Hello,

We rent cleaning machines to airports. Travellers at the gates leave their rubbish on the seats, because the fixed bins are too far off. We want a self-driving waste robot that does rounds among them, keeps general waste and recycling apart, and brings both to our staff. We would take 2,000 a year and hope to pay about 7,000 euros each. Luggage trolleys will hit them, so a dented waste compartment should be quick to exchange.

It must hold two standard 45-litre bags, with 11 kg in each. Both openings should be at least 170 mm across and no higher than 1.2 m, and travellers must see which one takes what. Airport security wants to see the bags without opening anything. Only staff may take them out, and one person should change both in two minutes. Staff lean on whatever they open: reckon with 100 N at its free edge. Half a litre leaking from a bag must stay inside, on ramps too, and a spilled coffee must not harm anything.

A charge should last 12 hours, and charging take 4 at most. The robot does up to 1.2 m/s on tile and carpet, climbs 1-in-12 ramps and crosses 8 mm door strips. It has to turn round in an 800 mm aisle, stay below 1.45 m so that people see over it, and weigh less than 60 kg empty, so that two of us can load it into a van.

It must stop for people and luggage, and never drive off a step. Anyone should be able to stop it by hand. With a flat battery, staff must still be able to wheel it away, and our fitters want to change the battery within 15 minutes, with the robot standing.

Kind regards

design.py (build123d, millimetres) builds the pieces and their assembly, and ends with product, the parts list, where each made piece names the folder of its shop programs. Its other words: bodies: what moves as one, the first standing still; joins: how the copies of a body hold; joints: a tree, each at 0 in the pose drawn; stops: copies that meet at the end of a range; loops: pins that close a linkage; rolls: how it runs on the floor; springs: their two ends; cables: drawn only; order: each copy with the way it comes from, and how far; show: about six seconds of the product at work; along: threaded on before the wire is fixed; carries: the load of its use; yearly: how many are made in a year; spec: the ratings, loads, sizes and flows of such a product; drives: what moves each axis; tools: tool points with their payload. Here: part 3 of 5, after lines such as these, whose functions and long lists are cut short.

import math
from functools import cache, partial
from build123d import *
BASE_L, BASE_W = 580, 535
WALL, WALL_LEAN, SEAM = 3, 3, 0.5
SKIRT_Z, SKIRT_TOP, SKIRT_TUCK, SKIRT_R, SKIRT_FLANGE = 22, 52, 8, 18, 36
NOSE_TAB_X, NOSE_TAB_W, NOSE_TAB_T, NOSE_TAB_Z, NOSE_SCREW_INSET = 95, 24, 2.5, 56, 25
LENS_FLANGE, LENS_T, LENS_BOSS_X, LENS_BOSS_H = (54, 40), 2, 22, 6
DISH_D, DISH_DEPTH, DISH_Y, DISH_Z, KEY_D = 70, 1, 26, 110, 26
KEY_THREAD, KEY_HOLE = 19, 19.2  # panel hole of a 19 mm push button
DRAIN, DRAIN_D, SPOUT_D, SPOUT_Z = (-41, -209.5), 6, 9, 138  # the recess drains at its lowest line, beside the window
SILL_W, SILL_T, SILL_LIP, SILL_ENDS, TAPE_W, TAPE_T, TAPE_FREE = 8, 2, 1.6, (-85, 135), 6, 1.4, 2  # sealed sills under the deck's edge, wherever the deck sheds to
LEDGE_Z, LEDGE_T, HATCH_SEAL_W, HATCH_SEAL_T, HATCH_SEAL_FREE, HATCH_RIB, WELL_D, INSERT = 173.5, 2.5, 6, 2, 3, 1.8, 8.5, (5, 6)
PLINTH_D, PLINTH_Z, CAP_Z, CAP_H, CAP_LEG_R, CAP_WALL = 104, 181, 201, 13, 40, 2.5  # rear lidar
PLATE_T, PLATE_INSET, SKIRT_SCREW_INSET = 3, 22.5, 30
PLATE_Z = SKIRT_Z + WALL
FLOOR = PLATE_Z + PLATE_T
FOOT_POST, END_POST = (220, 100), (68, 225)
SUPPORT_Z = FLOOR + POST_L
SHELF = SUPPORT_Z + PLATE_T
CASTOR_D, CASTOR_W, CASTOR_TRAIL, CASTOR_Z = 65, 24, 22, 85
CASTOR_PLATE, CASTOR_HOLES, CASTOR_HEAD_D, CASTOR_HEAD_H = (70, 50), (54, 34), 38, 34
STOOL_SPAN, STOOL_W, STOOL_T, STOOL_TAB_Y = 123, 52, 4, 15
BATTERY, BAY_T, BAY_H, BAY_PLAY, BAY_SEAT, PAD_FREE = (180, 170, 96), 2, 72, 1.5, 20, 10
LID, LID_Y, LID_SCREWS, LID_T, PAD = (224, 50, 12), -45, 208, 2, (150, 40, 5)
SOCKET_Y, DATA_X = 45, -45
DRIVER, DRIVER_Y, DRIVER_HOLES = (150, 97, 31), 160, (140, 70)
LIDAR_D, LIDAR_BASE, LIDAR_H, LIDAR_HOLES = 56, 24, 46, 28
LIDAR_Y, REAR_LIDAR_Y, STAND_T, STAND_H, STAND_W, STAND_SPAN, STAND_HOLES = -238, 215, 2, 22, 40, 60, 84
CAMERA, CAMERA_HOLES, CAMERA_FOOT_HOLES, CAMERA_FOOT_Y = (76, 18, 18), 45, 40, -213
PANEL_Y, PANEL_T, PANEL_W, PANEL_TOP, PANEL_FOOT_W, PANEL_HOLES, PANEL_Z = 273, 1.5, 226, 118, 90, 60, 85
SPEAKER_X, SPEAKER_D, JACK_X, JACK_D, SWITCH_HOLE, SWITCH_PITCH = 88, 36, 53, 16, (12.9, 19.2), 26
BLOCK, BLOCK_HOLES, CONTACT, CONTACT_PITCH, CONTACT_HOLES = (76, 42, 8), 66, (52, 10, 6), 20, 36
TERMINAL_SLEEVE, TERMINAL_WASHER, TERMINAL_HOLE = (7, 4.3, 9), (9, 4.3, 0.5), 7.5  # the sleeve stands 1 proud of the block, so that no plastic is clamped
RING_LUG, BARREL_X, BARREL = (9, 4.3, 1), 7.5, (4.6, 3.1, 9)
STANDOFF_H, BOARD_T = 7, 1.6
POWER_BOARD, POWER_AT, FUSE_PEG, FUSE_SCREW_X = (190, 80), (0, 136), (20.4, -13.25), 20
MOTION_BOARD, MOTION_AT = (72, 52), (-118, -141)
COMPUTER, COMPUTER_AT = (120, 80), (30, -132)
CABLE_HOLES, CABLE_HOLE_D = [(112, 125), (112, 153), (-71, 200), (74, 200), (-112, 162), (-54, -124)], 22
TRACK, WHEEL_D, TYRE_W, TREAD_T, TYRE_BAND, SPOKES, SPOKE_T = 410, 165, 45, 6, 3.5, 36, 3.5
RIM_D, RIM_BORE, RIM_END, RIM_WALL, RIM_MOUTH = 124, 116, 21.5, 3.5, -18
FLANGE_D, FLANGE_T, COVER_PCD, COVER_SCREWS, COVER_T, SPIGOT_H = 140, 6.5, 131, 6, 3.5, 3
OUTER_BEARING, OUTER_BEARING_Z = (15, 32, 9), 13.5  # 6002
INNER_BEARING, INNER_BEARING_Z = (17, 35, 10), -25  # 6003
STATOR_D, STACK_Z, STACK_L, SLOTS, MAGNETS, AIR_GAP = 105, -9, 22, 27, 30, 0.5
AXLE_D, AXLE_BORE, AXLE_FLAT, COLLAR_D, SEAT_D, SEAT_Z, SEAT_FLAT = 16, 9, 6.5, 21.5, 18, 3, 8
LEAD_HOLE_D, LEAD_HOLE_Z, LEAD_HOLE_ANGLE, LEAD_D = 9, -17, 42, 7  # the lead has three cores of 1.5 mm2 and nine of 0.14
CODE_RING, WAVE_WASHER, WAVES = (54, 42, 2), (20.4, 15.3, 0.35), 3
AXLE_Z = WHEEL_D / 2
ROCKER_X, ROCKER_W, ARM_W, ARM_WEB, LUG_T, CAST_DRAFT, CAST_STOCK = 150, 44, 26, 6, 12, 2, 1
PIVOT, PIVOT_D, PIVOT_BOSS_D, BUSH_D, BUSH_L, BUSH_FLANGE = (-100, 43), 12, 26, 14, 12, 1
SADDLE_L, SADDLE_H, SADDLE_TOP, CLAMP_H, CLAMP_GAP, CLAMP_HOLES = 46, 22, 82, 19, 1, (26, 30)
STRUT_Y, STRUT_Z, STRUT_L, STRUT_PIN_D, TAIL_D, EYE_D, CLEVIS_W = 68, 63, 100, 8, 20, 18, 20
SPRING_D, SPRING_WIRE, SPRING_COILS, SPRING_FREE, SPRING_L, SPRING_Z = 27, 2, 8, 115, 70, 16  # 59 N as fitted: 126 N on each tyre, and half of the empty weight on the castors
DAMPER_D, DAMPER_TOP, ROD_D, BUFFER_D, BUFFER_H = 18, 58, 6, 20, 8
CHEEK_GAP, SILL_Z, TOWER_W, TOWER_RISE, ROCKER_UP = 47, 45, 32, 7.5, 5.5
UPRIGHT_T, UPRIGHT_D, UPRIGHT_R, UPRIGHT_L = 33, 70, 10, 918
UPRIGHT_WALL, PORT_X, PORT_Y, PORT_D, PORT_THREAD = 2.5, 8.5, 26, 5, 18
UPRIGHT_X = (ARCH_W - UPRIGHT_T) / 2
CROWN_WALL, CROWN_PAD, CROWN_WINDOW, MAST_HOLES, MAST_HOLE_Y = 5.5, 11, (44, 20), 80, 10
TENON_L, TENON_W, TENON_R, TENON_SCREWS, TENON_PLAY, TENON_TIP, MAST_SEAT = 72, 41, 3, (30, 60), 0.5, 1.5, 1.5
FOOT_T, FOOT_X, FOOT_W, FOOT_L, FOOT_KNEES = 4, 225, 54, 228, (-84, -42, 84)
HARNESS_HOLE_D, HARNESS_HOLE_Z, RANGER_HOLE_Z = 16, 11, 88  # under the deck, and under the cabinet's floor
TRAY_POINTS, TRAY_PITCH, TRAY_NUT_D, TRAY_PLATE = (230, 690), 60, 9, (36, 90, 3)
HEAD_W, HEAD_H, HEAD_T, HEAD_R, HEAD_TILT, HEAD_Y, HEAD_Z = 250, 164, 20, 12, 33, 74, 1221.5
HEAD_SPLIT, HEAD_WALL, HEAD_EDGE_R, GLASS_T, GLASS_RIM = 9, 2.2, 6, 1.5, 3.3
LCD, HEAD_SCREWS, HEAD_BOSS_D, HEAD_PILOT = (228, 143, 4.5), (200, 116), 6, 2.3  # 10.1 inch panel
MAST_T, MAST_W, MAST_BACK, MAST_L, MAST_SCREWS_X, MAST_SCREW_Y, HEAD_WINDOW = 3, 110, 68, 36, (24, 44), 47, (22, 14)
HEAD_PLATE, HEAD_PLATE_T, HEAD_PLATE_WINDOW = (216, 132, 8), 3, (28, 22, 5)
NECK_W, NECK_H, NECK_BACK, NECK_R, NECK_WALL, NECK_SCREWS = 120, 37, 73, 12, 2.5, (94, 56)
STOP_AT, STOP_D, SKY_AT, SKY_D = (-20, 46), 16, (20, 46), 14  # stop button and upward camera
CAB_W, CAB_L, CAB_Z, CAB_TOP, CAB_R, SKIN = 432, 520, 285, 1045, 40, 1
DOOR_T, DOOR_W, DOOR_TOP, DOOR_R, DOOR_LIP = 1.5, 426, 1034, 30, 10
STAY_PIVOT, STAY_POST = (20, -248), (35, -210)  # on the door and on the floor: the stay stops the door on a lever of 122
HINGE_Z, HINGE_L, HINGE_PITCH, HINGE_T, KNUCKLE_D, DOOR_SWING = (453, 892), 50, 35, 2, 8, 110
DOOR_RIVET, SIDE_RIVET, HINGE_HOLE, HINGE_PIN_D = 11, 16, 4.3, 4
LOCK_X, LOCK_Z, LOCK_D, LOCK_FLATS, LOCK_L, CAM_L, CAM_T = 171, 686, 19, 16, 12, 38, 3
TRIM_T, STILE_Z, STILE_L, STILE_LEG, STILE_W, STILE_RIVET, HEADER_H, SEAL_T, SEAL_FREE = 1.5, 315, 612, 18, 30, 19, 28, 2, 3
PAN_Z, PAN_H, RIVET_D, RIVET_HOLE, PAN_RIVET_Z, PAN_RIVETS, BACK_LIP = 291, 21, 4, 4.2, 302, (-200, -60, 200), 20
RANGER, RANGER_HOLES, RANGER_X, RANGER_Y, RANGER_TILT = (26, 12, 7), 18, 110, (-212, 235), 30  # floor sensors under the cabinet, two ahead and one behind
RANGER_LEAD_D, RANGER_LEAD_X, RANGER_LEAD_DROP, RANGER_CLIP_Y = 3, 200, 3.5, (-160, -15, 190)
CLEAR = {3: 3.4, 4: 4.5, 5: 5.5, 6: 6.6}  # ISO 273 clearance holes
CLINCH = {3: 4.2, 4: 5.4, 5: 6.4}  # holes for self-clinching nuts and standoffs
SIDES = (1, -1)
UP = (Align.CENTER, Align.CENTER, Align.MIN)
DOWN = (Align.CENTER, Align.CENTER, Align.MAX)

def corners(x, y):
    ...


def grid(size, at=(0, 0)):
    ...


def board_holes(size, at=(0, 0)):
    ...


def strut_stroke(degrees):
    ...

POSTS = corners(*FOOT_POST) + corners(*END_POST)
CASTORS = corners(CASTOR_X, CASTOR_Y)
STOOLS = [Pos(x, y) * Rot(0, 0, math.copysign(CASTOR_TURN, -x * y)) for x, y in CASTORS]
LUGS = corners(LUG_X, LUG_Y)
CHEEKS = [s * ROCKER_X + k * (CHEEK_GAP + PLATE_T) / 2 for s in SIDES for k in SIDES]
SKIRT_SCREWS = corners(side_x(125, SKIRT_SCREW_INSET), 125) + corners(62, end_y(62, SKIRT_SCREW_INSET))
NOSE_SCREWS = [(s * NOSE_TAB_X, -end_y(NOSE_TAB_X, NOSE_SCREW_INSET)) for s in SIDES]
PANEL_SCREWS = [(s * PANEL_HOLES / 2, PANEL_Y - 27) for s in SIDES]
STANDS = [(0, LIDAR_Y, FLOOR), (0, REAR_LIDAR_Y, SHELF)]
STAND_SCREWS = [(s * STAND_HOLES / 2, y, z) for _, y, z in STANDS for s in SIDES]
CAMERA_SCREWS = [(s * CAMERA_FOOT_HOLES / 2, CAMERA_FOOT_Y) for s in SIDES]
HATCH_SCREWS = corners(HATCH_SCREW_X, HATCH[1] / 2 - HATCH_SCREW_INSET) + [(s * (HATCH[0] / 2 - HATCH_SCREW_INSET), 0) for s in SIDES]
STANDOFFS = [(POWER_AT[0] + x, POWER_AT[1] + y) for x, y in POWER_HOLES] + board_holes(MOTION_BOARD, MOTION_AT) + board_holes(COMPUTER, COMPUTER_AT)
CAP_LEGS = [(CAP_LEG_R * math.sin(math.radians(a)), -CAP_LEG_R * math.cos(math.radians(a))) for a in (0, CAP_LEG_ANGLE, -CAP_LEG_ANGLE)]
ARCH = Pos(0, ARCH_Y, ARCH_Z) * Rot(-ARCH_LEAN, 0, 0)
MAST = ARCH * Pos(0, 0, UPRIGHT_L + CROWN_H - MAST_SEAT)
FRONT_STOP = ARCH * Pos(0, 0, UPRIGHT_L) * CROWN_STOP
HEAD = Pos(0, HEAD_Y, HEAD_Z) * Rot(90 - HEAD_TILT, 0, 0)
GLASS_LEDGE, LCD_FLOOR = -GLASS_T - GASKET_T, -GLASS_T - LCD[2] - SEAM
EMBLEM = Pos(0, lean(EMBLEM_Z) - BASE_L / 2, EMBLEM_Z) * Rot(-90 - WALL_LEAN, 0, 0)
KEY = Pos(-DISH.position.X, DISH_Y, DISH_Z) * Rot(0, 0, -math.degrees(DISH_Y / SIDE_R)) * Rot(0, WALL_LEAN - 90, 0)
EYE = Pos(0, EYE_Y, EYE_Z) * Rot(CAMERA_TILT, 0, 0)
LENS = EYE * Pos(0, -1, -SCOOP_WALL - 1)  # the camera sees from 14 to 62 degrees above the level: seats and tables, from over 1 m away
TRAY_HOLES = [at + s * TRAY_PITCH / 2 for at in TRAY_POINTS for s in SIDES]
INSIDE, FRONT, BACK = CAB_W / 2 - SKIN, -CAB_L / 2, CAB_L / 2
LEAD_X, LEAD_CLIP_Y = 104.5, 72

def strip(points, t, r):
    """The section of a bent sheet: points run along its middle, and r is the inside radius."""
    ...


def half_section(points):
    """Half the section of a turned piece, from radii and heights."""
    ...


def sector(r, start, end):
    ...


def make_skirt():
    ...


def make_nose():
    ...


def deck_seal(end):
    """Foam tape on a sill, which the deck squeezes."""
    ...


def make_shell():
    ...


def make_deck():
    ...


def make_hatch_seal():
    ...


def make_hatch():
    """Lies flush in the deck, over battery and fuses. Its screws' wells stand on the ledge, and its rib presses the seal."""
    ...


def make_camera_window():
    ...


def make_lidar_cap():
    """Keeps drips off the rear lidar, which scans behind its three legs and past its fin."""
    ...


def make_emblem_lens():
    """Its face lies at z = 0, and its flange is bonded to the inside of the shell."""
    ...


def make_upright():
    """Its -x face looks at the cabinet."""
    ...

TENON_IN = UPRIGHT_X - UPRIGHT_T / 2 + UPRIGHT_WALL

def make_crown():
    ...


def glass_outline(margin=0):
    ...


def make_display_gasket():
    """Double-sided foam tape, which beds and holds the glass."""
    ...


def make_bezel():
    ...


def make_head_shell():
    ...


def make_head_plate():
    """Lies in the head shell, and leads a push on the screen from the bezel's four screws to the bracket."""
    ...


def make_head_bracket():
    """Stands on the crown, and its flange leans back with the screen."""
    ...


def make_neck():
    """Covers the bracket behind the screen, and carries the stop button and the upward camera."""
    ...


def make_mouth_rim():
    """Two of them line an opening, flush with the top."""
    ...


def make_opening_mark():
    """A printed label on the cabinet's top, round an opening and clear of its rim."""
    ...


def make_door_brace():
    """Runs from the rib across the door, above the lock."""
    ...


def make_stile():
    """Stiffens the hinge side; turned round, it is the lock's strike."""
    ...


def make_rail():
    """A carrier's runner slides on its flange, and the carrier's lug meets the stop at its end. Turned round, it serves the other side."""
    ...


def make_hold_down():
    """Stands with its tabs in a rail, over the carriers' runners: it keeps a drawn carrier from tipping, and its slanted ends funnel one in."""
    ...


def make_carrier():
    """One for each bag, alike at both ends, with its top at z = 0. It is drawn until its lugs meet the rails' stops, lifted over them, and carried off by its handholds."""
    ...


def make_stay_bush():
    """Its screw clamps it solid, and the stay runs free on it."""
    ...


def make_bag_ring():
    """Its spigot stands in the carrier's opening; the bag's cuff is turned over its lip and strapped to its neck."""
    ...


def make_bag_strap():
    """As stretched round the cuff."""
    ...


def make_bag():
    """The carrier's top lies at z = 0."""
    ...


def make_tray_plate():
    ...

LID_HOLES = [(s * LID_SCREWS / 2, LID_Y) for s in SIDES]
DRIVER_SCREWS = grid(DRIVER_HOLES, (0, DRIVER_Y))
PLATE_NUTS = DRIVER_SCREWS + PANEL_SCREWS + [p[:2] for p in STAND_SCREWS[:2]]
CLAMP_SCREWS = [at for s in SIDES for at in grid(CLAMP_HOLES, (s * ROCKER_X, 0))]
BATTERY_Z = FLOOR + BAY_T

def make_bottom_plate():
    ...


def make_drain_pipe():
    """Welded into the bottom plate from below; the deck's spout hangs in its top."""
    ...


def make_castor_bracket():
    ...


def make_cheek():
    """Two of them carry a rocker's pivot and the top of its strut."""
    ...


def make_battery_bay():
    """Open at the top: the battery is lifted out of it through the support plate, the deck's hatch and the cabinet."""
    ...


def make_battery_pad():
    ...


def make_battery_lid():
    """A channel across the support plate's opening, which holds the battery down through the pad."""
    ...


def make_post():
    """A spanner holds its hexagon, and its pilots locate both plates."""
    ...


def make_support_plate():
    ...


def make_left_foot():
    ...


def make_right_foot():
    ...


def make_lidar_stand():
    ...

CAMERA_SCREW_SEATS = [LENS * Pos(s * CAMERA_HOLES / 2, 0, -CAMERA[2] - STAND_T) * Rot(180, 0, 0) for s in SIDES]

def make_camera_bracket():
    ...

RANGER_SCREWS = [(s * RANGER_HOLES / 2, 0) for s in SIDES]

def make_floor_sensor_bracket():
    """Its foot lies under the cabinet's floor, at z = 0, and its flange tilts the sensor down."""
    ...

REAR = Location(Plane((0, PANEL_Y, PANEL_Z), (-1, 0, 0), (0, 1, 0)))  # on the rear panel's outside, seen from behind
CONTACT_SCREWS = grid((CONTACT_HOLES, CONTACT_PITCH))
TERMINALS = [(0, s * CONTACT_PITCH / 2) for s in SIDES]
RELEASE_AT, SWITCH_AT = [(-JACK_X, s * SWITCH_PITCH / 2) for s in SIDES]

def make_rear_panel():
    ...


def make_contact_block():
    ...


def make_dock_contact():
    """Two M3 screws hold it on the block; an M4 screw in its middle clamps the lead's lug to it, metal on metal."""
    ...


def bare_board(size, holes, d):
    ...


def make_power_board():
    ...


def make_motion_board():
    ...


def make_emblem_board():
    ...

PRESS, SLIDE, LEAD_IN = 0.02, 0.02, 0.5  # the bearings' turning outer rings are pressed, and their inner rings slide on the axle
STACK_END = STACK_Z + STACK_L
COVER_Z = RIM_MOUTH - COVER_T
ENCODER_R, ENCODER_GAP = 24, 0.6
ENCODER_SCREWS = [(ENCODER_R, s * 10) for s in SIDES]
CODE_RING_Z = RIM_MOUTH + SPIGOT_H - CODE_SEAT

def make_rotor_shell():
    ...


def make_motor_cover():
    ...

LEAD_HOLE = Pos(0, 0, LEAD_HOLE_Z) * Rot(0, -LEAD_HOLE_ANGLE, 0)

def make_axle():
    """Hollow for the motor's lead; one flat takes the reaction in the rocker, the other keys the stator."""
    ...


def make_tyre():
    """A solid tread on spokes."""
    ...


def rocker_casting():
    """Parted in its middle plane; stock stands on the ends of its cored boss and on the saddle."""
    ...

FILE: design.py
def make_rocker():
    with BuildPart() as rocker:
        add(rocker_casting())
        Box(ROCKER_W, BASE_L, SADDLE_TOP, align=UP, mode=Mode.INTERSECT)
        with Locations((0, 0, AXLE_Z - AXLE_FLAT)):
            Box(2 * ROCKER_W, AXLE_D + 0.1, AXLE_D, align=UP, mode=Mode.SUBTRACT)
        with Locations(*[(x, y, SADDLE_TOP) for x, y in grid(CLAMP_HOLES)]):
            CounterBoreHole(2.5, 3, 14, SADDLE_H + 1)
        with Locations(Pos(0, *PIVOT) * Rot(0, 90, 0)):
            Hole(BUSH_D / 2)
        with Locations(*[Pos(s * ROCKER_W / 2, *PIVOT) * Rot(0, 90 * s, 0) for s in SIDES]):
            Cone(BUSH_D / 2, BUSH_D / 2 + LEAD_IN, LEAD_IN, align=DOWN, mode=Mode.SUBTRACT)
        with Locations(Pos(0, STRUT_Y, STRUT_Z) * Rot(0, 90, 0)):
            Hole(STRUT_PIN_D / 2)
    return rocker.part


def make_axle_clamp():
    """Its origin lies on the axle."""
    low = SADDLE_TOP + CLAMP_GAP - AXLE_Z
    with BuildPart() as clamp:
        with Locations((0, 0, low)):
            Box(ROCKER_W, SADDLE_L, CLAMP_H, align=UP)
        Cylinder(AXLE_D / 2, ROCKER_W, rotation=(0, 90, 0), mode=Mode.SUBTRACT)
        with Locations(*grid(CLAMP_HOLES)):
            Hole(CLEAR[6] / 2)
    return clamp.part


CHEEK_SPAN = CHEEK_GAP + 2 * PLATE_T
PINS = {"pivot": (PIVOT_D, CHEEK_SPAN, 9, 1.1), "strut": (STRUT_PIN_D, CHEEK_SPAN, 6, 0.7), "clevis": (STRUT_PIN_D, CLEVIS_W, 6, 0.7)}  # diameter, grip, DIN 6799 groove and clip
PIN_HEAD, PIN_PLAY, SPACER_PLAY = 2, 0.6, 0.1


def pin_profile(kind):
    """From the tip to the head, whose underside lies at z = 0."""
    d, grip, groove, clip = PINS[kind]
    r, neck = d / 2 - 0.025, -grip - PIN_PLAY
    tip = neck - clip - 2.5
    return [(0, tip), (r - LEAD_IN, tip), (r, tip + LEAD_IN), (r, neck - clip - 0.1), (groove / 2, neck - clip - 0.1), (groove / 2, neck), (r, neck), (r, 0), (d / 2 + 2, 0), (d / 2 + 2, PIN_HEAD), (0, PIN_HEAD)]


def headed_pin(kind):
    with BuildPart() as pin:
        revolve(half_section(pin_profile(kind)))
    return pin.part


def make_pivot_pin():
    return headed_pin("pivot")


def make_strut_pin():
    return headed_pin("strut")


def make_clevis_pin():
    return headed_pin("clevis")


def tube(outer, inner, length):
    with BuildPart() as piece:
        Cylinder(outer / 2, length, align=UP)
        Hole(inner / 2)
    return piece.part


SPACER, SPACER_PILOT = (12, STRUT_PIN_D + 0.1, (CHEEK_GAP - LUG_T) / 2 - 2 * SPACER_PLAY), (10, LUG_T / 2 - SEAM)


def spacer_profile():
    """From the pilot's tip; the shoulder lies at z = 0."""
    (outer, bore, length), pilot, tip = SPACER, SPACER_PILOT[0] / 2 + 2 * PRESS, -SPACER_PILOT[1]
    return [(bore / 2, tip), (pilot - LEAD_IN, tip), (pilot, tip + LEAD_IN), (pilot, 0), (outer / 2, 0), (outer / 2, length), (bore / 2, length)]


def make_strut_spacer():
    """Two are pressed into the strut's eye as its bushes, and go between the cheeks with it."""
    with BuildPart() as spacer:
        revolve(half_section(spacer_profile()))
    return spacer.part


def make_spring():
    return tube(SPRING_D, SPRING_D - 2 * SPRING_WIRE, SPRING_L)


PISTON_Z, ROD_TOP = 33.5, SPRING_Z + SPRING_L
BUMP_H = SPRING_Z + SPRING_L - DAMPER_TOP + strut_stroke(ROCKER_UP)


def make_damper():
    with BuildPart() as damper:
        with BuildSketch(Plane.YZ):
            Circle(EYE_D / 2)
            Rectangle(EYE_D, SPRING_Z - 3, align=(Align.CENTER, Align.MIN))
            Circle(STRUT_PIN_D / 2, mode=Mode.SUBTRACT)
        extrude(amount=CLEVIS_W / 2, both=True)
        Box(LUG_T + 1, 2 * EYE_D, 2 * (SPRING_Z - 3), mode=Mode.SUBTRACT)
        revolve(half_section([(0, SPRING_Z - 3), (SPRING_D / 2 + 0.5, SPRING_Z - 3), (SPRING_D / 2 + 0.5, SPRING_Z), (DAMPER_D / 2, SPRING_Z), (DAMPER_D / 2, DAMPER_TOP),
                              (ROD_D / 2 + 0.03, DAMPER_TOP), (ROD_D / 2 + 0.03, DAMPER_TOP - 3), (7, DAMPER_TOP - 3), (7, SPRING_Z), (0, SPRING_Z)]))
    return damper.part


def make_damper_rod():
    with BuildPart() as rod:
        revolve(half_section([(0, PISTON_Z), (6.96, PISTON_Z), (6.96, PISTON_Z + 4), (ROD_D / 2, PISTON_Z + 4), (ROD_D / 2, ROD_TOP + 7), (0, ROD_TOP + 7)]))
    return rod.part


def make_strut_eye():
    with BuildPart() as eye:
        with Locations((0, 0, ROD_TOP)):
            Cylinder(SPRING_D / 2 + 0.5, 3, align=UP)
            Cylinder(LUG_T / 2 - 0.5, 9, align=UP)
        with Locations(Pos(0, 0, STRUT_L) * Rot(0, 90, 0)):
            Cylinder(EYE_D / 2, LUG_T)
            Hole(SPACER_PILOT[0] / 2)
        with Locations((0, 0, ROD_TOP)):
            Cylinder(ROD_D / 2, 8.5, align=UP, mode=Mode.SUBTRACT)
    return eye.part


def make_bush():
    with BuildPart() as bush:
        revolve(half_section([(PIVOT_D / 2, BUSH_FLANGE - BUSH_L), (BUSH_D / 2 - 0.4, BUSH_FLANGE - BUSH_L), (BUSH_D / 2 + PRESS, BUSH_FLANGE - BUSH_L + 0.8), (BUSH_D / 2 + PRESS, 0), (10, 0), (10, BUSH_FLANGE), (PIVOT_D / 2, BUSH_FLANGE)]))
    return bush.part


def make_buffer():
    with BuildPart() as buffer:
        Cone(0.42 * BUFFER_D, BUFFER_D / 2, BUFFER_H, align=DOWN)
    return buffer.part


def make_stator():
    root = STATOR_D / 2 - 17
    with BuildPart() as stator:
        with BuildSketch(Plane.XY.offset(STACK_Z)):
            Circle(STATOR_D / 2)
            with PolarLocations(STATOR_D / 2, SLOTS, 180 / SLOTS):
                Rectangle(8, 2.2, mode=Mode.SUBTRACT)
            Circle(STATOR_D / 2 - 2, mode=Mode.SUBTRACT)
            Circle(root)
        extrude(amount=STACK_L)
        with BuildSketch(Plane.YZ.offset(root - 1)):
            with Locations((0, STACK_Z + STACK_L / 2)):
                RectangleRounded(7.4, STACK_L + 7, 3)
        coil = extrude(amount=16.5, mode=Mode.PRIVATE)
        with PolarLocations(0, SLOTS):
            add(coil)
        with BuildPart(mode=Mode.SUBTRACT):
            revolve(half_section([(0, STACK_Z), (root - 4, STACK_Z), (root - 4, SEAT_Z), (0, SEAT_Z)]))
            revolve(half_section([(14, SEAT_Z + 5), (root - 4, SEAT_Z + 5), (root - 4, STACK_END), (14, STACK_END)]))
        with BuildSketch(Plane.XY.offset(SEAT_Z + 1)):
            Circle(SEAT_D / 2)
            with Locations((SEAT_FLAT + 0.02, 0)):
                Rectangle(5, SEAT_D, align=(Align.MIN, Align.CENTER), mode=Mode.SUBTRACT)
        extrude(amount=STACK_L, mode=Mode.SUBTRACT)
        with Locations((0, 0, SEAT_Z + 1)):
            Hole(SEAT_D / 2, depth=2)
        with Locations((-21, 0, SEAT_Z)):  # terminals of the three phases
            Box(12, 18, 3, align=DOWN)
        with Locations(*ENCODER_SCREWS):
            Hole(1.5)
    return stator.part


def make_magnet_ring():
    bore = STATOR_D / 2 + AIR_GAP
    with BuildPart() as ring:
        with BuildSketch(Plane.XY.offset(STACK_Z)):
            Circle(RIM_BORE / 2 - 0.03)
            Circle(bore, mode=Mode.SUBTRACT)
            with PolarLocations(bore, MAGNETS):
                Rectangle(5, 1.2, mode=Mode.SUBTRACT)
        extrude(amount=STACK_L)
    return ring.part


def make_encoder_head():
    reach = SEAT_Z - CODE_RING_Z - CODE_RING[2] - ENCODER_GAP
    with BuildPart() as head:
        with Locations((ENCODER_R, 0, SEAT_Z)):
            Box(8, 26, 2, align=DOWN)
            Box(8, 12, reach, align=DOWN)
        with Locations(*ENCODER_SCREWS):
            Hole(CLEAR[3] / 2)
    return head.part


def make_wave_washer():
    """Between the stator's hub and the hub bearing. It preloads both bearings, and lies flat under a thrust once the wheel has moved 0.15; its crests stand 0.1 into both."""
    outside, bore, t = WAVE_WASHER
    low, high = -0.1, OUTER_BEARING_Z - STACK_END + 0.1 - t
    wave = lambda d: Edge.make_spline([Vector(d / 2, 0, low + (high - low) * math.sin(math.radians(WAVES * a / 2)) ** 2).rotate(Axis.Z, a) for a in range(0, 360, 10)], periodic=True)
    with BuildPart() as washer:
        add(Solid.extrude(Face.make_surface_from_curves(wave(bore), wave(outside)), (0, 0, t)))
    return washer.part


def make_castor_head():
    with BuildPart() as head:
        with BuildSketch(Plane.XY.offset(CASTOR_Z)):
            RectangleRounded(*CASTOR_PLATE, 7)
            with Locations(*grid(CASTOR_HOLES)):
                Circle(CLEAR[5] / 2, mode=Mode.SUBTRACT)
        extrude(amount=-3)
        with Locations((0, 0, CASTOR_Z)):
            Cylinder(CASTOR_HEAD_D / 2, CASTOR_HEAD_H, align=UP)
        fillet(head.edges().group_by(Axis.Z)[-1], 5)
        revolve(half_section([(0, CASTOR_Z - 3), (6.04, CASTOR_Z - 3), (6.04, CASTOR_Z + 24), (9.1, CASTOR_Z + 24), (9.1, CASTOR_Z + 29), (0, CASTOR_Z + 29)]), mode=Mode.SUBTRACT)
    return head.part

def make_castor_fork():
    axle, crown, race = (CASTOR_TRAIL, CASTOR_D / 2), CASTOR_D + 9, CASTOR_Z - 3.05
    with BuildPart() as fork:
        with BuildSketch(Plane.YZ):
            Polygon((-18, crown), (-18, crown - 8), (axle[0] - 6, axle[1] - 6), (axle[0] + 9, axle[1]), (20, crown), align=None)
            with Locations(axle):
                Circle(9)
        extrude(amount=CASTOR_W / 2 + 3.5, both=True)
        with Locations((0, 0, crown - 4)):
            Box(CASTOR_W + 0.6, 2 * CASTOR_D, crown, align=DOWN, mode=Mode.SUBTRACT)
        with Locations(Pos(0, *axle) * Rot(0, 90, 0)):
            Cylinder(4, CASTOR_W + 11)
        revolve(half_section([(0, crown), (19, crown), (19, race), (6, race), (6, CASTOR_Z + 24.05), (9, CASTOR_Z + 24.05), (9, CASTOR_Z + 28.9), (0, CASTOR_Z + 28.9)]))
    return fork.part


def make_castor_wheel():
    with BuildPart() as wheel:
        Cylinder(CASTOR_D / 2, CASTOR_W)
        fillet(wheel.edges().filter_by(GeomType.CIRCLE), 6)
        Hole(4.04)
    return wheel.part


def make_battery():
    with BuildPart() as battery:
        Box(*BATTERY, align=UP)
        fillet(battery.edges(), 5)
        with Locations((0, SOCKET_Y, BATTERY[2])):  # XT60 socket
            Box(22, 10, 6, align=UP)
        with Locations((DATA_X, SOCKET_Y, BATTERY[2])):  # data socket
            Box(12, 8, 6, align=UP)
        extrude(Plane.XZ * strip([(x, BATTERY[2] + z) for x, z in ((-70, -2), (-50, 22), (50, 22), (70, -2))], 2, 10), amount=12, both=True)  # handle
    return battery.part


def make_servo_driver():
    x, y, z = DRIVER
    with BuildPart() as driver:
        Box(x, y, 2, align=UP)
        Box(x - 22, y, z, align=UP)
        with Locations((0, y / 4, z)):
            with GridLocations(8, 1, 14, 1):
                Box(4, y / 2, 10, align=DOWN, mode=Mode.SUBTRACT)
        with Locations((0, -DRIVER_Y, z)):
            for at, size in (((35, 120), (30, 12)), ((-35, 120), (30, 12)), ((58, 140), (10, 20)), ((-10, 135), (14, 8)), ((20, 140), (8, 8))):  # motors, supply, CAN and enable, release
                with Locations(at):
                    Box(*size, 4, align=UP)
        with Locations(*grid(DRIVER_HOLES)):
            Hole(CLEAR[4] / 2)
    return driver.part


def make_lidar():
    with BuildPart() as lidar:
        r = LIDAR_D / 2
        revolve(half_section([(0, 0), (r, 0), (r, LIDAR_BASE - 1), (r - 1, LIDAR_BASE), (r - 4, LIDAR_BASE), (r - 6, LIDAR_H - 3), (r - 9, LIDAR_H), (0, LIDAR_H)]))
        with Locations((0, r, 8)):
            Box(12, 6, 8)
        with Locations(*[Pos(x, y) * Rot(180, 0, 0) for x, y in grid((LIDAR_HOLES, LIDAR_HOLES))]):
            Hole(1.5, depth=6)
    return lidar.part


def make_depth_camera():
    with BuildPart() as camera:
        Box(*CAMERA, align=DOWN)
        fillet(camera.edges().filter_by(Axis.Z), 5)
        with Locations((-25, 0), (-8, 0), (25, 0)):
            Hole(4.5, depth=1)
        with Locations(*[Pos(s * CAMERA_HOLES / 2, 0, -CAMERA[2]) * Rot(180, 0, 0) for s in SIDES]):
            Hole(1.5, depth=6)
    return camera.part


def make_floor_sensor():
    """It looks along +z, 277 above the floor and 8 to 52 degrees down. Its second row of zones sees an edge 0.86 m before the castors."""
    with BuildPart() as sensor:
        Box(*RANGER, align=UP)
        fillet(sensor.edges().filter_by(Axis.Z), 2)
        with Locations((0, 0, RANGER[2])):
            Box(9, 5, 0.5, align=DOWN, mode=Mode.SUBTRACT)
        with Locations(*RANGER_SCREWS):
            Hole(CLEAR[3] / 2)
    return sensor.part


COMPUTER_PLUGS = {"power": (60, 26), "rear lidar": (60, 13), "display": (60, 0), "sky camera": (60, -13), "depth camera": (60, -26), "speakers": (-60, 16), "front lidar": (-60, 3), "motion": (-60, -20)}


def make_computer():
    with BuildPart() as computer:
        add(bare_board(COMPUTER, board_holes(COMPUTER), 3.2))
        with Locations((-6, -6, BOARD_T)):
            Box(70, 54, 14, align=UP)
            with Locations((0, 0, 14)):
                with GridLocations(1, 5, 1, 10):
                    Box(70, 3, 9, align=DOWN, mode=Mode.SUBTRACT)
                Box(40, 40, 10, align=UP)
                with Locations((0, 0, 10)):
                    Hole(18.5, depth=8)
                    Cylinder(8, 9, align=DOWN)
                    with GridLocations(1, 5, 1, 7):  # finger guard
                        Box(39, 1.2, 1.2, align=DOWN)
        for x, y in COMPUTER_PLUGS.values():
            with Locations((x - math.copysign(6, x), y, BOARD_T)):
                Box(12, 10, 9, align=UP)
        with Locations(*[Pos(s * 38, -COMPUTER[1] / 2 + 3, BOARD_T) for s in SIDES]):  # Wi-Fi and 4G antennas
            Cylinder(3, 24, align=UP)
    return computer.part


def make_speaker():
    with BuildPart() as speaker:
        r = SPEAKER_D / 2
        revolve(half_section([(r - 3, 0), (r, 0), (r, 3), (11, 9), (11, 17), (0, 17), (0, 4), (5, 5)]))
    return speaker.part


def make_display():
    with BuildPart() as display:
        extrude(glass_outline(), amount=-GLASS_T)
        with Locations((0, 0, -GLASS_T)):
            Box(*LCD, align=DOWN)
    return display.part


def make_display_board():
    with BuildPart() as board:
        Box(56, 60, 2.6, align=DOWN)
        with Locations((0, 17, -2.6)):
            Box(14, 8, 4, align=DOWN)
        with Locations((-10, -8, -2.6), (12, -12, -2.6)):
            Box(14, 14, 1.5, align=DOWN)
    return board.part


def turned(*points):
    with BuildPart() as piece:
        revolve(half_section(points))
    return piece.part


def make_stop_button():
    return turned((0, -28), (STOP_D / 2, -28), (STOP_D / 2, 0), (11, 0), (11, 5), (7, 5), (7, 11), (15, 12), (15, 17), (11, 20), (0, 21))


def make_sky_camera():
    with BuildPart() as camera:
        Box(24, 24, 16, align=DOWN)
        revolve(half_section([(0, 0), (SKY_D / 2, 0), (SKY_D / 2, 7), (4, 8.5), (0, 9)]))
    return camera.part


def make_charging_socket():
    return turned((0, -18), (JACK_D / 2, -18), (JACK_D / 2, 0), (10, 0), (10, 2), (7.5, 2), (7.5, 7), (6, 7), (6, -2), (0, -2))


def make_power_key():
    return turned((0, -8), (KEY_THREAD / 2, -8), (KEY_THREAD / 2, 0), (KEY_D / 2, 0), (KEY_D / 2 - 1, 1.5), (9, 1.5), (8, 1), (0, 1))


def make_rocker_switch(poles=1):
    with BuildPart() as switch:
        Box(19, 12.7, 11, align=DOWN)
        Box(21, 15, 2, align=UP)
        with BuildSketch(Plane.XZ):
            Polygon((-8.3, 2), (8.3, 2), (8.3, 5.1), (-8.3, 3.1), align=None)
        extrude(amount=5, both=True)
        with Locations((0, 0, -11)):
            with GridLocations(7, 6.5, 2, poles):
                Box(0.8, 4.8, 6.1, align=DOWN)
    return switch.part


def make_grommet(hole, wall):
    r = hole / 2
    return turned((r - 2, -2), (r, -2), (r + 1, 0), (r, 0), (r, wall), (r + 2.5, wall), (r + 2.5, wall + 2), (r - 2, wall + 2))


def make_lead_clip():
    """Its foot lies at z = 0, and the lead runs along y."""
    reach = LEAD_X - BATTERY[0] / 2 - BAY_PLAY - BAY_T
    with BuildPart() as clip:
        Box(20, 20, 2, align=UP)
        Box(LEAD_D + 4, 8, reach + LEAD_D / 2 + 2, align=UP)
        with Locations(Pos(0, 0, reach) * Rot(90, 0, 0)):
            Hole(LEAD_D / 2 + 0.05)
    return clip.part


def make_sensor_clip():
    """Its foot lies at z = 0, and one lead or two run along y."""
    with BuildPart() as clip:
        Box(12, 12, 1, align=UP)
        Box(10, 6, 2 * RANGER_LEAD_DROP - SEAM, align=UP)
        with BuildSketch(Plane.XZ):
            with Locations((0, RANGER_LEAD_DROP)):
                SlotCenterToCenter(RANGER_LEAD_D + 0.2, RANGER_LEAD_D + 0.1)
        extrude(amount=3, both=True, mode=Mode.SUBTRACT)
    return clip.part


def make_ring_lug():
    """Its barrel is bent up, beside the screw."""
    (outside, bore, t), (barrel, core, length) = RING_LUG, BARREL
    with BuildPart() as lug:
        with BuildSketch():
            Circle(outside / 2)
            with Locations((BARREL_X / 2, 0)):
                SlotCenterToCenter(BARREL_X, barrel)
            Circle(bore / 2, mode=Mode.SUBTRACT)
        extrude(amount=t)
        with Locations((BARREL_X, 0, t)):
            Cylinder(barrel / 2, length, align=UP)
        with Locations((BARREL_X, 0, t + length)):
            Hole(core / 2, depth=length - 2)
    return lug.part


def make_blanking_plug(hole, wall):
    r = hole / 2
    return turned((0, -2), (r, -2), (r + 1, 0), (r, 0), (r, wall), (r + 2.5, wall), (r + 2.5, wall + 1), (0, wall + 2))


TRAY_GAP = UPRIGHT_X - UPRIGHT_T / 2 - CAB_W / 2


def make_rivet_nut():
    return turned((3, -12), (TRAY_NUT_D / 2, -12), (TRAY_NUT_D / 2, 0), (6.5, 0), (6.5, TRAY_GAP), (3, TRAY_GAP))


def hinge_leaf(moving):
    r, play, hole = KNUCKLE_D / 2, 0.1, DOOR_RIVET if moving else SIDE_RIVET
    with BuildPart() as leaf:
        with Locations((14, r - HINGE_T / 2) if moving else (HINGE_T / 2 - r, 14)):
            Box(*((28, HINGE_T) if moving else (HINGE_T, 28)), HINGE_L)
        with Locations(*[(Pos(hole, 0, s * HINGE_PITCH / 2) * Rot(90, 0, 0)) if moving else (Pos(0, hole, s * HINGE_PITCH / 2) * Rot(0, 90, 0)) for s in SIDES]):
            Hole(RIVET_HOLE / 2)
        if moving:
            Cylinder(r + 2 * play, HINGE_L, mode=Mode.SUBTRACT)
            Cylinder(r, HINGE_L / 2 - play)
            with Locations((2, r - HINGE_T / 2)):
                Box(4, HINGE_T, HINGE_L / 2 - play)
            Hole(HINGE_PIN_D / 2 + 0.04)
        else:
            Cylinder(r, HINGE_L)
            Cylinder(r + 2 * play, HINGE_L / 2 + play, mode=Mode.SUBTRACT)
            Cylinder(HINGE_PIN_D / 2, HINGE_L)
    return leaf.part


def make_lock_body():
    with BuildPart() as body:
        with BuildSketch():
            Circle(LOCK_D / 2)
            Rectangle(LOCK_FLATS, LOCK_D, mode=Mode.INTERSECT)
        extrude(amount=0.1 - LOCK_L)
        Cone(11.5, 10, 3, align=UP)
        Hole(6.04)
        extrude(Pos(0, 0, -8.1) * sector(7.3, -90, 30), amount=4.2, mode=Mode.SUBTRACT)
    return body.part


def make_lock_plug():
    with BuildPart() as plug:
        with Locations((0, 0, -LOCK_L - 0.1)):
            Cylinder(6, LOCK_L + 3.1, align=UP)
            Box(8, 8, CAM_T - 0.1, align=DOWN)
        extrude(Pos(0, 0, -8) * sector(7.2, 0, 30), amount=4)
        with Locations((0, 0, 3)):
            Box(2.1, 6.7, 9, align=DOWN, mode=Mode.SUBTRACT)
        with Locations((0, 0, -LOCK_L - CAM_T)):
            Cylinder(2, CAM_T + 5, align=UP, mode=Mode.SUBTRACT)
    return plug.part


KEY_EYE = 23.5


def make_key():
    """Its blade points to -z."""
    with BuildPart() as key:
        with Locations((0, 0, -6)):
            Box(2, 6.6, 13, align=UP)
        with BuildSketch(Plane.YZ):
            with Locations((0, 17)):
                RectangleRounded(22, 22, 8)
            with Locations((0, KEY_EYE)):
                Circle(2.5, mode=Mode.SUBTRACT)
        extrude(amount=2.5, both=True)
    return key.part


def make_key_ring():
    with BuildPart() as ring:
        Torus(9, 0.8)
    return ring.part


# Standard parts. Screws that go into metal are set with medium thread-locking compound, but for the terminals' screws
HEADS = {"ISO4762": {4: (7, 4), 6: (10, 6)}, "ISO7380": {3: (5.7, 1.65), 4: (7.6, 2.2), 5: (9.5, 2.75), 6: (10.5, 3.3)}, "TAPPING": {2.2: (4.2, 1.8), 2.9: (5.5, 2.4), 4.2: (8, 3.5)}}
SCREWS = {
    "Skirt screw": ("ISO7380", 4, 8), "Lid screw": ("ISO7380", 5, 8), "Castor screw": ("ISO7380", 5, 10), "Post screw": ("ISO7380", 6, 14), "Foot screw": ("ISO4762", 6, 20),
    "Upright screw": ("ISO4762", 6, 20), "Clamp screw": ("ISO4762", 6, 30), "Cover screw": ("ISO7380", 4, 10), "Encoder screw": ("ISO7380", 3, 6), "Driver screw": ("ISO7380", 4, 8),
    "Stand screw": ("ISO7380", 4, 8), "Lidar screw": ("ISO7380", 3, 6), "Camera screw": ("ISO7380", 3, 6), "Bracket screw": ("ISO7380", 4, 8), "Panel screw": ("ISO7380", 4, 8),
    "Block screw": ("ISO7380", 3, 8), "Contact screw": ("ISO7380", 3, 12), "Board screw": ("ISO7380", 3, 8), "Nose screw": ("TAPPING", 4.2, 19), "Deck screw": ("TAPPING", 4.2, 19),
    "Cap screw": ("TAPPING", 4.2, 19), "Emblem screw": ("TAPPING", 2.2, 6.5), "Tenon screw": ("ISO7380", 5, 10), "Mast screw": ("ISO4762", 6, 14), "Head screw": ("ISO7380", 4, 10),
    "Bezel screw": ("TAPPING", 2.9, 13), "Neck screw": ("TAPPING", 4.2, 19), "Tray screw": ("ISO7380", 6, 16), "Cam screw": ("ISO7380", 4, 8), "Stay screw": ("ISO7380", 5, 10),
    "Hatch screw": ("ISO7380", 4, 8), "Sensor screw": ("ISO7380", 3, 12), "Terminal screw": ("ISO7380", 4, 16),
}


@cache
def screw_shape(kind, d, length):
    across, high = HEADS[kind][d]
    r, tip = across / 2, 0.8 * d if kind == "TAPPING" else 0.12 * d
    crown = [(r, 0.9 * high), (0.9 * r, high)] if kind == "ISO4762" else [(r, 0.45 * high), (0.65 * r, high)] if kind == "TAPPING" else [(r, 0.15 * high), (0.9 * r, 0.4 * high), (0.42 * r, high)]
    with BuildPart() as screw:
        revolve(half_section([(0, -length), (0.1 * d if kind == "TAPPING" else d / 2 - tip, -length), (d / 2, tip - length), (d / 2, 0), (r, 0), *crown, (0, high)]))
        with BuildSketch(Plane.XY.offset(high)):
            if kind == "TAPPING":
                Rectangle(d, d / 5)
                Rectangle(d / 5, d)
            else:
                RegularPolygon((0.42 if kind == "ISO4762" else 0.31) * d, 6, major_radius=False)
        extrude(amount=-0.55 * high, mode=Mode.SUBTRACT)
    return screw.part


def screw(name):
    return screw_shape(*SCREWS[name])


def make_rivet(grip):
    r, head = RIVET_D / 2, 0.6 * RIVET_D
    dome = [(1.75 * r, 0), (1.5 * r, 0.45 * head), (0.9 * r, 0.85 * head), (0, head)]
    return turned(*[(x, -grip - z) for x, z in dome[::-1]], (r, -grip), (r, 0), *dome)


def make_clinch_nut(d):
    outside, high = {3: (6.3, 1.5), 4: (7.9, 2), 5: (8.7, 2)}[d]
    return turned((d / 2, -0.9), (CLINCH[d] / 2, -0.9), (CLINCH[d] / 2, 0), (outside / 2, 0), (outside / 2, high), (d / 2, high))


def make_insert():
    d, length = INSERT
    return turned((2, 0), (2, -length), (d / 2, -length), (d / 2, 0))


def make_panel_nut(d, flats, high):
    with BuildPart() as nut:
        with BuildSketch():
            RegularPolygon(flats / 2, 6, major_radius=False)
            Circle(d / 2, mode=Mode.SUBTRACT)
        extrude(amount=high)
    return nut.part


def make_e_clip(groove):
    outside, t = {9: (18.5, 1.1), 6: (12, 0.7)}[groove]
    with BuildPart() as clip:
        with BuildSketch():
            Circle(outside / 2)
            Circle(groove / 2, mode=Mode.SUBTRACT)
            Rectangle(outside, 0.85 * groove, align=(Align.MIN, Align.CENTER), mode=Mode.SUBTRACT)
        extrude(amount=t)
    return clip.part


def bearing_rings(bore, outside, width):
    race, ball = bore + 0.32 * (outside - bore), (outside - bore) / 8
    with BuildPart() as inner:
        add(tube(race, bore, width))
        with Locations((0, 0, width / 2)):
            Torus(race / 2 + ball / 2, ball + 0.02, mode=Mode.SUBTRACT)
    with BuildPart() as outer:
        add(tube(outside, race + 0.1, width))
        with Locations((0, 0, width / 2)):
            Torus(race / 2 + ball / 2, ball)
    return inner.part, outer.part


# Where the copies stand
FLIP = Rot(180, 0, 0)
TURNS = [Rot(0, 0, 90 - 90 * s) for s in SIDES]
OUTBOARD = [turn * Rot(0, 90, 0) for turn in TURNS]
WHEELS = [Pos(s * TRACK / 2, 0, AXLE_Z) * out for s, out in zip(SIDES, OUTBOARD)]
STRUTS = [Pos(s * ROCKER_X, STRUT_Y, STRUT_Z) for s in SIDES]
PIN_AXES = {"pivot": PIVOT, "strut": (STRUT_Y, STRUT_Z + STRUT_L), "clevis": (STRUT_Y, STRUT_Z)}
PIN_SEATS = {kind: [Pos(s * (ROCKER_X + PINS[kind][1] / 2), *at) * out for s, out in zip(SIDES, OUTBOARD)] for kind, at in PIN_AXES.items()}
CLIP_SEATS = {kind: [seat * Pos(0, 0, -PINS[kind][1] - PIN_PLAY - PINS[kind][3] - 0.05) for seat in seats] for kind, seats in PIN_SEATS.items()}
CASTOR_SCREWS = [tuple((stool * Pos(at)).position)[:2] for stool in STOOLS for at in grid(CASTOR_HOLES)]
LIDARS = [Pos(x, y, z + STAND_H) * Rot(0, 0, turn) for (x, y, z), turn in zip(STANDS, (0, -90))]
BOARD_Z = SHELF + STANDOFF_H
EMBLEM_BACK = EMBLEM * Pos(0, 0, WALL + SEAM + LENS_T + LENS_BOSS_H + BOARD_T)
LEGS = [ARCH * turn * Pos(UPRIGHT_X, 0, 0) for turn in TURNS]
NECK_TOP = MAST * Pos(0, 0, NECK_H)
DISPLAY_BOARD = HEAD * Pos(0, 10, -GLASS_T - LCD[2])
LOCK = Pos(LOCK_X, FRONT, LOCK_Z) * Rot(90, 0, 0)
STAY_POINTS = [Pos(*at, CAB_Z) for at in (STAY_PIVOT, STAY_POST)]
HEADER_Y = FRONT + DOOR_T + SEAL_T
LUG_SEATS = [REAR * Pos(x, y, BLOCK[2] - TERMINAL_SLEEVE[2]) * FLIP for x, y in TERMINALS]
SENSOR_CLIPS = [Pos(s * RANGER_LEAD_X, y, PAN_Z) * FLIP for s in SIDES for y in RANGER_CLIP_Y]


def inward(leg, x, z):
    """On a leg at x from the robot's middle, looking at the cabinet."""
    return leg * Pos(x - UPRIGHT_X, 0, z) * Rot(0, -90, 0)


if __name__ == "__main__":
    cheek, castor_bracket, post, lidar_stand, lidar, stile, rail = make_cheek(), make_castor_bracket(), make_post(), make_lidar_stand(), make_lidar(), make_stile(), make_rail()
    rocker, axle_clamp, bush, buffer, spacer, spring = make_rocker(), make_axle_clamp(), make_bush(), make_buffer(), make_strut_spacer(), make_spring()
    damper, damper_rod, strut_eye, bump_stop = make_damper(), make_damper_rod(), make_strut_eye(), tube(DAMPER_D - 2, ROD_D - 0.2, BUMP_H)
    pivot_pin, strut_pin, clevis_pin, large_clip, small_clip = make_pivot_pin(), make_strut_pin(), make_clevis_pin(), make_e_clip(9), make_e_clip(6)
    axle, stator, encoder_head, rotor_shell, magnet_ring, motor_cover, tyre = make_axle(), make_stator(), make_encoder_head(), make_rotor_shell(), make_magnet_ring(), make_motor_cover(), make_tyre()
    outer_bearing, inner_bearing = bearing_rings(*OUTER_BEARING), bearing_rings(*INNER_BEARING)
    castor_head, castor_fork, castor_wheel = make_castor_head(), make_castor_fork(), make_castor_wheel()
    nut_m4, nut_m5, standoff, grommet, rivet_nut = make_clinch_nut(4), make_clinch_nut(5), tube(CLINCH[3], 3, PLATE_T + STANDOFF_H), make_grommet(CABLE_HOLE_D, PLATE_T), make_rivet_nut()
    harness_grommet, lead_sleeve = make_grommet(HARNESS_HOLE_D, UPRIGHT_WALL), tube(LEAD_HOLE_D + 0.1, LEAD_D + 0.2, 12)
    speaker, dock_contact, upright, tray_plate, bag_ring, bag, key = make_speaker(), make_dock_contact(), make_upright(), make_tray_plate(), make_bag_ring(), make_bag(), make_key()
    mouth_rim, fixed_leaf, moving_leaf, rivet = make_mouth_rim(), hinge_leaf(False), hinge_leaf(True), {grip: make_rivet(grip) for grip in (2, 4.5, 5)}
    carrier, hold_down, bag_strap, stay_bush, lead_clip = make_carrier(), make_hold_down(), make_bag_strap(), make_stay_bush(), make_lead_clip()
    code_ring, wave_washer, floor_sensor, insert = tube(*CODE_RING), make_wave_washer(), make_floor_sensor(), make_insert()
    floor_sensor_bracket, nut_m3, sensor_clip, door_brace = make_floor_sensor_bracket(), make_clinch_nut(3), make_sensor_clip(), make_door_brace()
    terminal_sleeve, ring_lug, terminal_washer = tube(*TERMINAL_SLEEVE), make_ring_lug(), tube(*TERMINAL_WASHER)
    stop_button, opening_mark = make_stop_button(), make_opening_mark()
    assembly = Compound(children=[
        Pos(0, 0, PLATE_Z) * make_bottom_plate(),  # Bottom plate-1
        Pos(0, 0, 0) * make_battery_bay(),  # Battery bay-1
        Pos(*DRAIN, SKIRT_Z) * make_drain_pipe(),  # Drain pipe-1
        *[Pos(x, 0, 0) * cheek for x in CHEEKS],  # Cheek
        *[stool * castor_bracket for stool in STOOLS],  # Castor bracket
        *[Pos(x, y, FLOOR) * nut_m4 for x, y in SKIRT_SCREWS],  # Skirt nut
        *[Pos(x, y, PLATE_Z) * FLIP * nut_m4 for x, y in PLATE_NUTS],  # Plate nut
        *[Pos(s * (BATTERY[0] / 2 + BAY_PLAY + BAY_T), LEAD_CLIP_Y, AXLE_Z) * out * lead_clip for s, out in zip(SIDES, OUTBOARD)],  # Lead clip
        *[Pos(x, y, CASTOR_Z + STOOL_T) * nut_m5 for x, y in CASTOR_SCREWS],  # Castor nut
        *[stool * castor_head for stool in STOOLS],  # Castor head
        *[Pos(x, y, 0) * castor_fork for x, y in CASTORS],  # Castor fork
        *[Pos(x, y + CASTOR_TRAIL, CASTOR_D / 2) * Rot(0, 90, 0) * castor_wheel for x, y in CASTORS],  # Castor wheel
        *[Pos(x, y, CASTOR_Z - 3) * FLIP * screw("Castor screw") for x, y in CASTOR_SCREWS],  # Castor screw
        *[Pos(s * ROCKER_X, STRUT_Y, FLOOR) * FLIP * buffer for s in SIDES],  # Buffer
        *[Pos(s * ROCKER_X, 0, 0) * rocker for s in SIDES],  # Rocker
        *[Pos(s * ROCKER_X + k * ROCKER_W / 2, *PIVOT) * Rot(0, 90 * k, 0) * bush for s in SIDES for k in SIDES],  # Bush
        *[Pos(s * ROCKER_X, 0, AXLE_Z) * axle_clamp for s in SIDES],  # Axle clamp
        *[Pos(x, y, SADDLE_TOP + CLAMP_GAP + CLAMP_H) * screw("Clamp screw") for x, y in CLAMP_SCREWS],  # Clamp screw
        *[place * damper for place in STRUTS],  # Damper
        *[place * damper_rod for place in STRUTS],  # Damper rod
        *[place * Pos(0, 0, ROD_TOP - BUMP_H) * bump_stop for place in STRUTS],  # Bump stop
        *[place * Pos(0, 0, SPRING_Z) * spring for place in STRUTS],  # Spring
        *[place * strut_eye for place in STRUTS],  # Strut eye
        *[place * Pos(k * LUG_T / 2, 0, STRUT_L) * Rot(0, 90 * k, 0) * spacer for place in STRUTS for k in SIDES],  # Strut spacer
        *[seat * pivot_pin for seat in PIN_SEATS["pivot"]],  # Pivot pin
        *[seat * strut_pin for seat in PIN_SEATS["strut"]],  # Strut pin
        *[seat * clevis_pin for seat in PIN_SEATS["clevis"]],  # Clevis pin
        *[seat * large_clip for seat in CLIP_SEATS["pivot"]],  # Pivot clip
        *[seat * small_clip for seat in CLIP_SEATS["strut"]],  # Strut clip
        *[seat * small_clip for seat in CLIP_SEATS["clevis"]],  # Clevis clip
        *[wheel * axle for wheel in WHEELS],  # Axle
        *[wheel * LEAD_HOLE * Pos(0, 0, 6) * lead_sleeve for wheel in WHEELS],  # Lead sleeve
        *[wheel * stator for wheel in WHEELS],  # Stator
        *[wheel * encoder_head for wheel in WHEELS],  # Encoder head
        *[wheel * Pos(x, y, SEAT_Z - 2) * FLIP * screw("Encoder screw") for wheel in WHEELS for x, y in ENCODER_SCREWS],  # Encoder screw
        *[wheel * Pos(0, 0, STACK_END) * wave_washer for wheel in WHEELS],  # Wave washer
        *[wheel * Pos(0, 0, OUTER_BEARING_Z) * outer_bearing[0] for wheel in WHEELS],  # Hub bearing inner ring
        *[wheel * Pos(0, 0, OUTER_BEARING_Z) * outer_bearing[1] for wheel in WHEELS],  # Hub bearing outer ring
        *[wheel * Pos(0, 0, INNER_BEARING_Z) * inner_bearing[0] for wheel in WHEELS],  # Cover bearing inner ring
        *[wheel * Pos(0, 0, INNER_BEARING_Z) * inner_bearing[1] for wheel in WHEELS],  # Cover bearing outer ring
        *[wheel * rotor_shell for wheel in WHEELS],  # Rotor shell
        *[wheel * magnet_ring for wheel in WHEELS],  # Magnet ring
        *[wheel * motor_cover for wheel in WHEELS],  # Motor cover
        *[wheel * Pos(0, 0, CODE_RING_Z) * code_ring for wheel in WHEELS],  # Code ring
        *[wheel * at * Pos(0, 0, COVER_Z) * FLIP * screw("Cover screw") for wheel in WHEELS for at in PolarLocations(COVER_PCD / 2, COVER_SCREWS)],  # Cover screw
        *[wheel * tyre for wheel in WHEELS],  # Tyre
        Pos(0, DRIVER_Y, FLOOR) * make_servo_driver(),  # Servo driver-1
        *[Pos(x, y, FLOOR + 2) * screw("Driver screw") for x, y in DRIVER_SCREWS],  # Driver screw
        *[Pos(at) * lidar_stand for at in STANDS],  # Lidar stand
        *[place * lidar for place in LIDARS],  # Lidar
        *[place * Pos(x, y, -STAND_T) * FLIP * screw("Lidar screw") for place in LIDARS for x, y in grid((LIDAR_HOLES, LIDAR_HOLES))],  # Lidar screw
        *[Pos(x, y, z + STAND_T) * screw("Stand screw") for x, y, z in STAND_SCREWS],  # Stand screw
        Pos(0, 0, 0) * make_rear_panel(),  # Rear panel-1
        *[Pos(x, y, FLOOR + PANEL_T) * screw("Panel screw") for x, y in PANEL_SCREWS],  # Panel screw
        REAR * make_contact_block(),  # Contact block-1
        *[REAR * Pos(s * BLOCK_HOLES / 2, 0, -PANEL_T) * FLIP * screw("Block screw") for s in SIDES],  # Block screw
        *[REAR * Pos(0, s * CONTACT_PITCH / 2, BLOCK[2]) * dock_contact for s in SIDES],  # Dock contact
        *[REAR * Pos(x, y) * FLIP * screw("Contact screw") for x, y in CONTACT_SCREWS],  # Contact screw
        *[seat * FLIP * terminal_sleeve for seat in LUG_SEATS],  # Terminal sleeve
        *[seat * ring_lug for seat in LUG_SEATS],  # Ring lug
        *[seat * Pos(0, 0, RING_LUG[2]) * terminal_washer for seat in LUG_SEATS],  # Terminal washer
        *[seat * Pos(0, 0, RING_LUG[2] + TERMINAL_WASHER[2]) * screw("Terminal screw") for seat in LUG_SEATS],  # Terminal screw
        *[REAR * Pos(s * SPEAKER_X, 0, -PANEL_T) * FLIP * speaker for s in SIDES],  # Speaker
        REAR * Pos(JACK_X, 0) * make_charging_socket(),  # Charging socket-1
        REAR * Pos(JACK_X, 0, -PANEL_T) * FLIP * make_panel_nut(JACK_D, 19, 3),  # Socket nut-1
        REAR * Pos(SWITCH_AT) * Rot(0, 0, 90) * make_rocker_switch(),  # Main switch-1
        REAR * Pos(RELEASE_AT) * Rot(0, 0, 90) * make_rocker_switch(poles=2),  # Release switch-1
        *[Pos(x, y, FLOOR) * post for x, y in POSTS],  # Post
        *[place * screw("Post screw") for place in [Pos(x, y, PLATE_Z) * FLIP for x, y in POSTS] + [Pos(x, y, SHELF) for x, y in corners(*END_POST)]],  # Post screw
        Pos(0, 0, SUPPORT_Z) * make_support_plate(),  # Support plate-1
        *[Pos(x, y, SUPPORT_Z) * FLIP * nut_m4 for x, y, *_ in CAMERA_SCREWS + STAND_SCREWS[2:]],  # Sensor nut
        *[Pos(x, y, SUPPORT_Z) * FLIP * nut_m5 for x, y in LID_HOLES],  # Lid nut
        *[Pos(x, y, SUPPORT_Z) * standoff for x, y in STANDOFFS],  # Standoff
        *[Pos(x, y, SUPPORT_Z) * grommet for x, y in CABLE_HOLES],  # Grommet
        Pos(*POWER_AT, BOARD_Z) * make_power_board(),  # Power board-1
        Pos(*MOTION_AT, BOARD_Z) * make_motion_board(),  # Motion board-1
        Pos(*COMPUTER_AT, BOARD_Z) * make_computer(),  # Computer-1
        *[Pos(x, y, BOARD_Z + BOARD_T) * screw("Board screw") for x, y in STANDOFFS],  # Board screw
        Pos(0, 0, 0) * make_camera_bracket(),  # Camera bracket-1

        LENS * make_depth_camera(),  # Depth camera-1
        *[seat * screw("Camera screw") for seat in CAMERA_SCREW_SEATS],  # Camera screw
        *[Pos(x, y, SHELF + STAND_T) * screw("Bracket screw") for x, y in CAMERA_SCREWS],  # Bracket screw
        Pos(0, 0, BATTERY_Z) * make_battery(),  # Battery-1
        Pos(0, LID_Y, SHELF - PAD_FREE) * make_battery_pad(),  # Battery pad-1
        Pos(0, LID_Y, SHELF) * make_battery_lid(),  # Battery lid-1
        *[Pos(x, y, SHELF + LID_T) * screw("Lid screw") for x, y in LID_HOLES],  # Lid screw
        Pos(0, 0, 0) * make_skirt(),  # Skirt-1
        *[Pos(x, y, SKIRT_Z) * FLIP * screw("Skirt screw") for x, y in SKIRT_SCREWS],  # Skirt screw
        Pos(0, 0, 0) * make_nose(),  # Nose-1
        *[Pos(x, y, NOSE_TAB_Z + NOSE_TAB_T) * screw("Nose screw") for x, y in NOSE_SCREWS],  # Nose screw
        Pos(0, 0, 0) * make_shell(),  # Shell-1
        Pos(0, 0, 0) * deck_seal(SILL_ENDS[0]),  # Front seal-1
        Pos(0, 0, 0) * deck_seal(SILL_ENDS[1]),  # Rear seal-1
        EMBLEM * make_emblem_lens(),  # Emblem lens-1
        EMBLEM_BACK * Rot(0, 180, 0) * make_emblem_board(),  # Emblem board-1
        *[EMBLEM_BACK * Pos(s * LENS_BOSS_X, 0) * screw("Emblem screw") for s in SIDES],  # Emblem screw
        KEY * make_power_key(),  # Power key-1
        KEY * Pos(0, 0, DISH_DEPTH - WALL - 0.05) * FLIP * make_panel_nut(KEY_THREAD, 25, 3),  # Key nut-1
        Pos(0, 0, 0) * make_deck(),  # Deck-1
        *[Pos(x, y, SUPPORT_Z) * FLIP * screw("Deck screw") for x, y in LUGS],  # Deck screw
        *[Pos(x, y, LEDGE_Z) * insert for x, y in HATCH_SCREWS],  # Hatch insert
        Pos(0, 0, LEDGE_Z) * make_hatch_seal(),  # Hatch seal-1
        Pos(0, 0, 0) * make_hatch(),  # Hatch-1
        *[Pos(x, y, LEDGE_Z + LEDGE_T) * screw("Hatch screw") for x, y in HATCH_SCREWS],  # Hatch screw
        EYE * make_camera_window(),  # Camera window-1
        Pos(0, REAR_LIDAR_Y, PLINTH_Z) * make_lidar_cap(),  # Lidar cap-1
        *[Pos(x, REAR_LIDAR_Y + y, PLINTH_Z - WALL) * FLIP * screw("Cap screw") for x, y in CAP_LEGS],  # Cap screw
        Pos(FOOT_X, 0, 0) * make_left_foot(),  # Left foot-1
        Pos(-FOOT_X, 0, 0) * make_right_foot(),  # Right foot-1
        *[Pos(x, y, SHELF + FOOT_T) * screw("Foot screw") for x, y in corners(*FOOT_POST)],  # Foot screw
        *[leg * upright for leg in LEGS],  # Upright
        *[leg * Pos(x, y, -FOOT_T) * FLIP * screw("Upright screw") for leg in LEGS for x, y in corners(PORT_X, PORT_Y)],  # Upright screw
        *[inward(leg, TENON_IN, HARNESS_HOLE_Z) * harness_grommet for leg in LEGS],  # Harness grommet
        inward(LEGS[1], TENON_IN, RANGER_HOLE_Z) * harness_grommet,  # Harness grommet-3
        inward(LEGS[0], TENON_IN, RANGER_HOLE_Z) * make_blanking_plug(HARNESS_HOLE_D, UPRIGHT_WALL),  # Blanking plug-1
        *[inward(leg, UPRIGHT_X - UPRIGHT_T / 2, z) * rivet_nut for leg in LEGS for z in TRAY_HOLES],  # Rivet nut
        ARCH * Pos(0, 0, UPRIGHT_L) * make_crown(),  # Crown-1
        *[inward(leg, UPRIGHT_X - UPRIGHT_T / 2, UPRIGHT_L - z) * screw("Tenon screw") for leg in LEGS for z in TENON_SCREWS],  # Tenon screw
        MAST * make_head_bracket(),  # Head bracket-1
        *[HEAD * Pos(s * x, MAST_SCREW_Y, -HEAD_T - MAST_T) * FLIP * nut_m4 for s in SIDES for x in MAST_SCREWS_X],  # Head nut
        *[MAST * Pos(s * MAST_HOLES / 2, MAST_HOLE_Y, MAST_T) * screw("Mast screw") for s in SIDES],  # Mast screw
        HEAD * make_head_shell(),  # Head shell-1
        HEAD * Pos(0, 0, HEAD_WALL - HEAD_T) * make_head_plate(),  # Head plate-1
        *[HEAD * Pos(s * x, MAST_SCREW_Y, HEAD_WALL + HEAD_PLATE_T - HEAD_T) * screw("Head screw") for s in SIDES for x in MAST_SCREWS_X],  # Head screw
        HEAD * make_bezel(),  # Bezel-1
        HEAD * Pos(0, 0, GLASS_LEDGE) * make_display_gasket(),  # Display gasket-1
        HEAD * make_display(),  # Display-1
        DISPLAY_BOARD * make_display_board(),  # Display board-1
        *[HEAD * Pos(x, y, -HEAD_T) * FLIP * screw("Bezel screw") for x, y in grid(HEAD_SCREWS)],  # Bezel screw
        MAST * make_neck(),  # Neck-1
        *[MAST * Pos(s * NECK_SCREWS[0] / 2, NECK_SCREWS[1]) * FLIP * screw("Neck screw") for s in SIDES],  # Neck screw
        NECK_TOP * Pos(STOP_AT) * stop_button,  # Stop button-1
        FRONT_STOP * stop_button,  # Stop button-2
        NECK_TOP * Pos(*STOP_AT, -NECK_WALL) * FLIP * make_panel_nut(STOP_D, 19, 3),  # Stop nut-1
        NECK_TOP * Pos(*SKY_AT, -NECK_WALL) * make_sky_camera(),  # Sky camera-1
        NECK_TOP * Pos(SKY_AT) * make_panel_nut(SKY_D, 17, 3),  # Lens nut-1
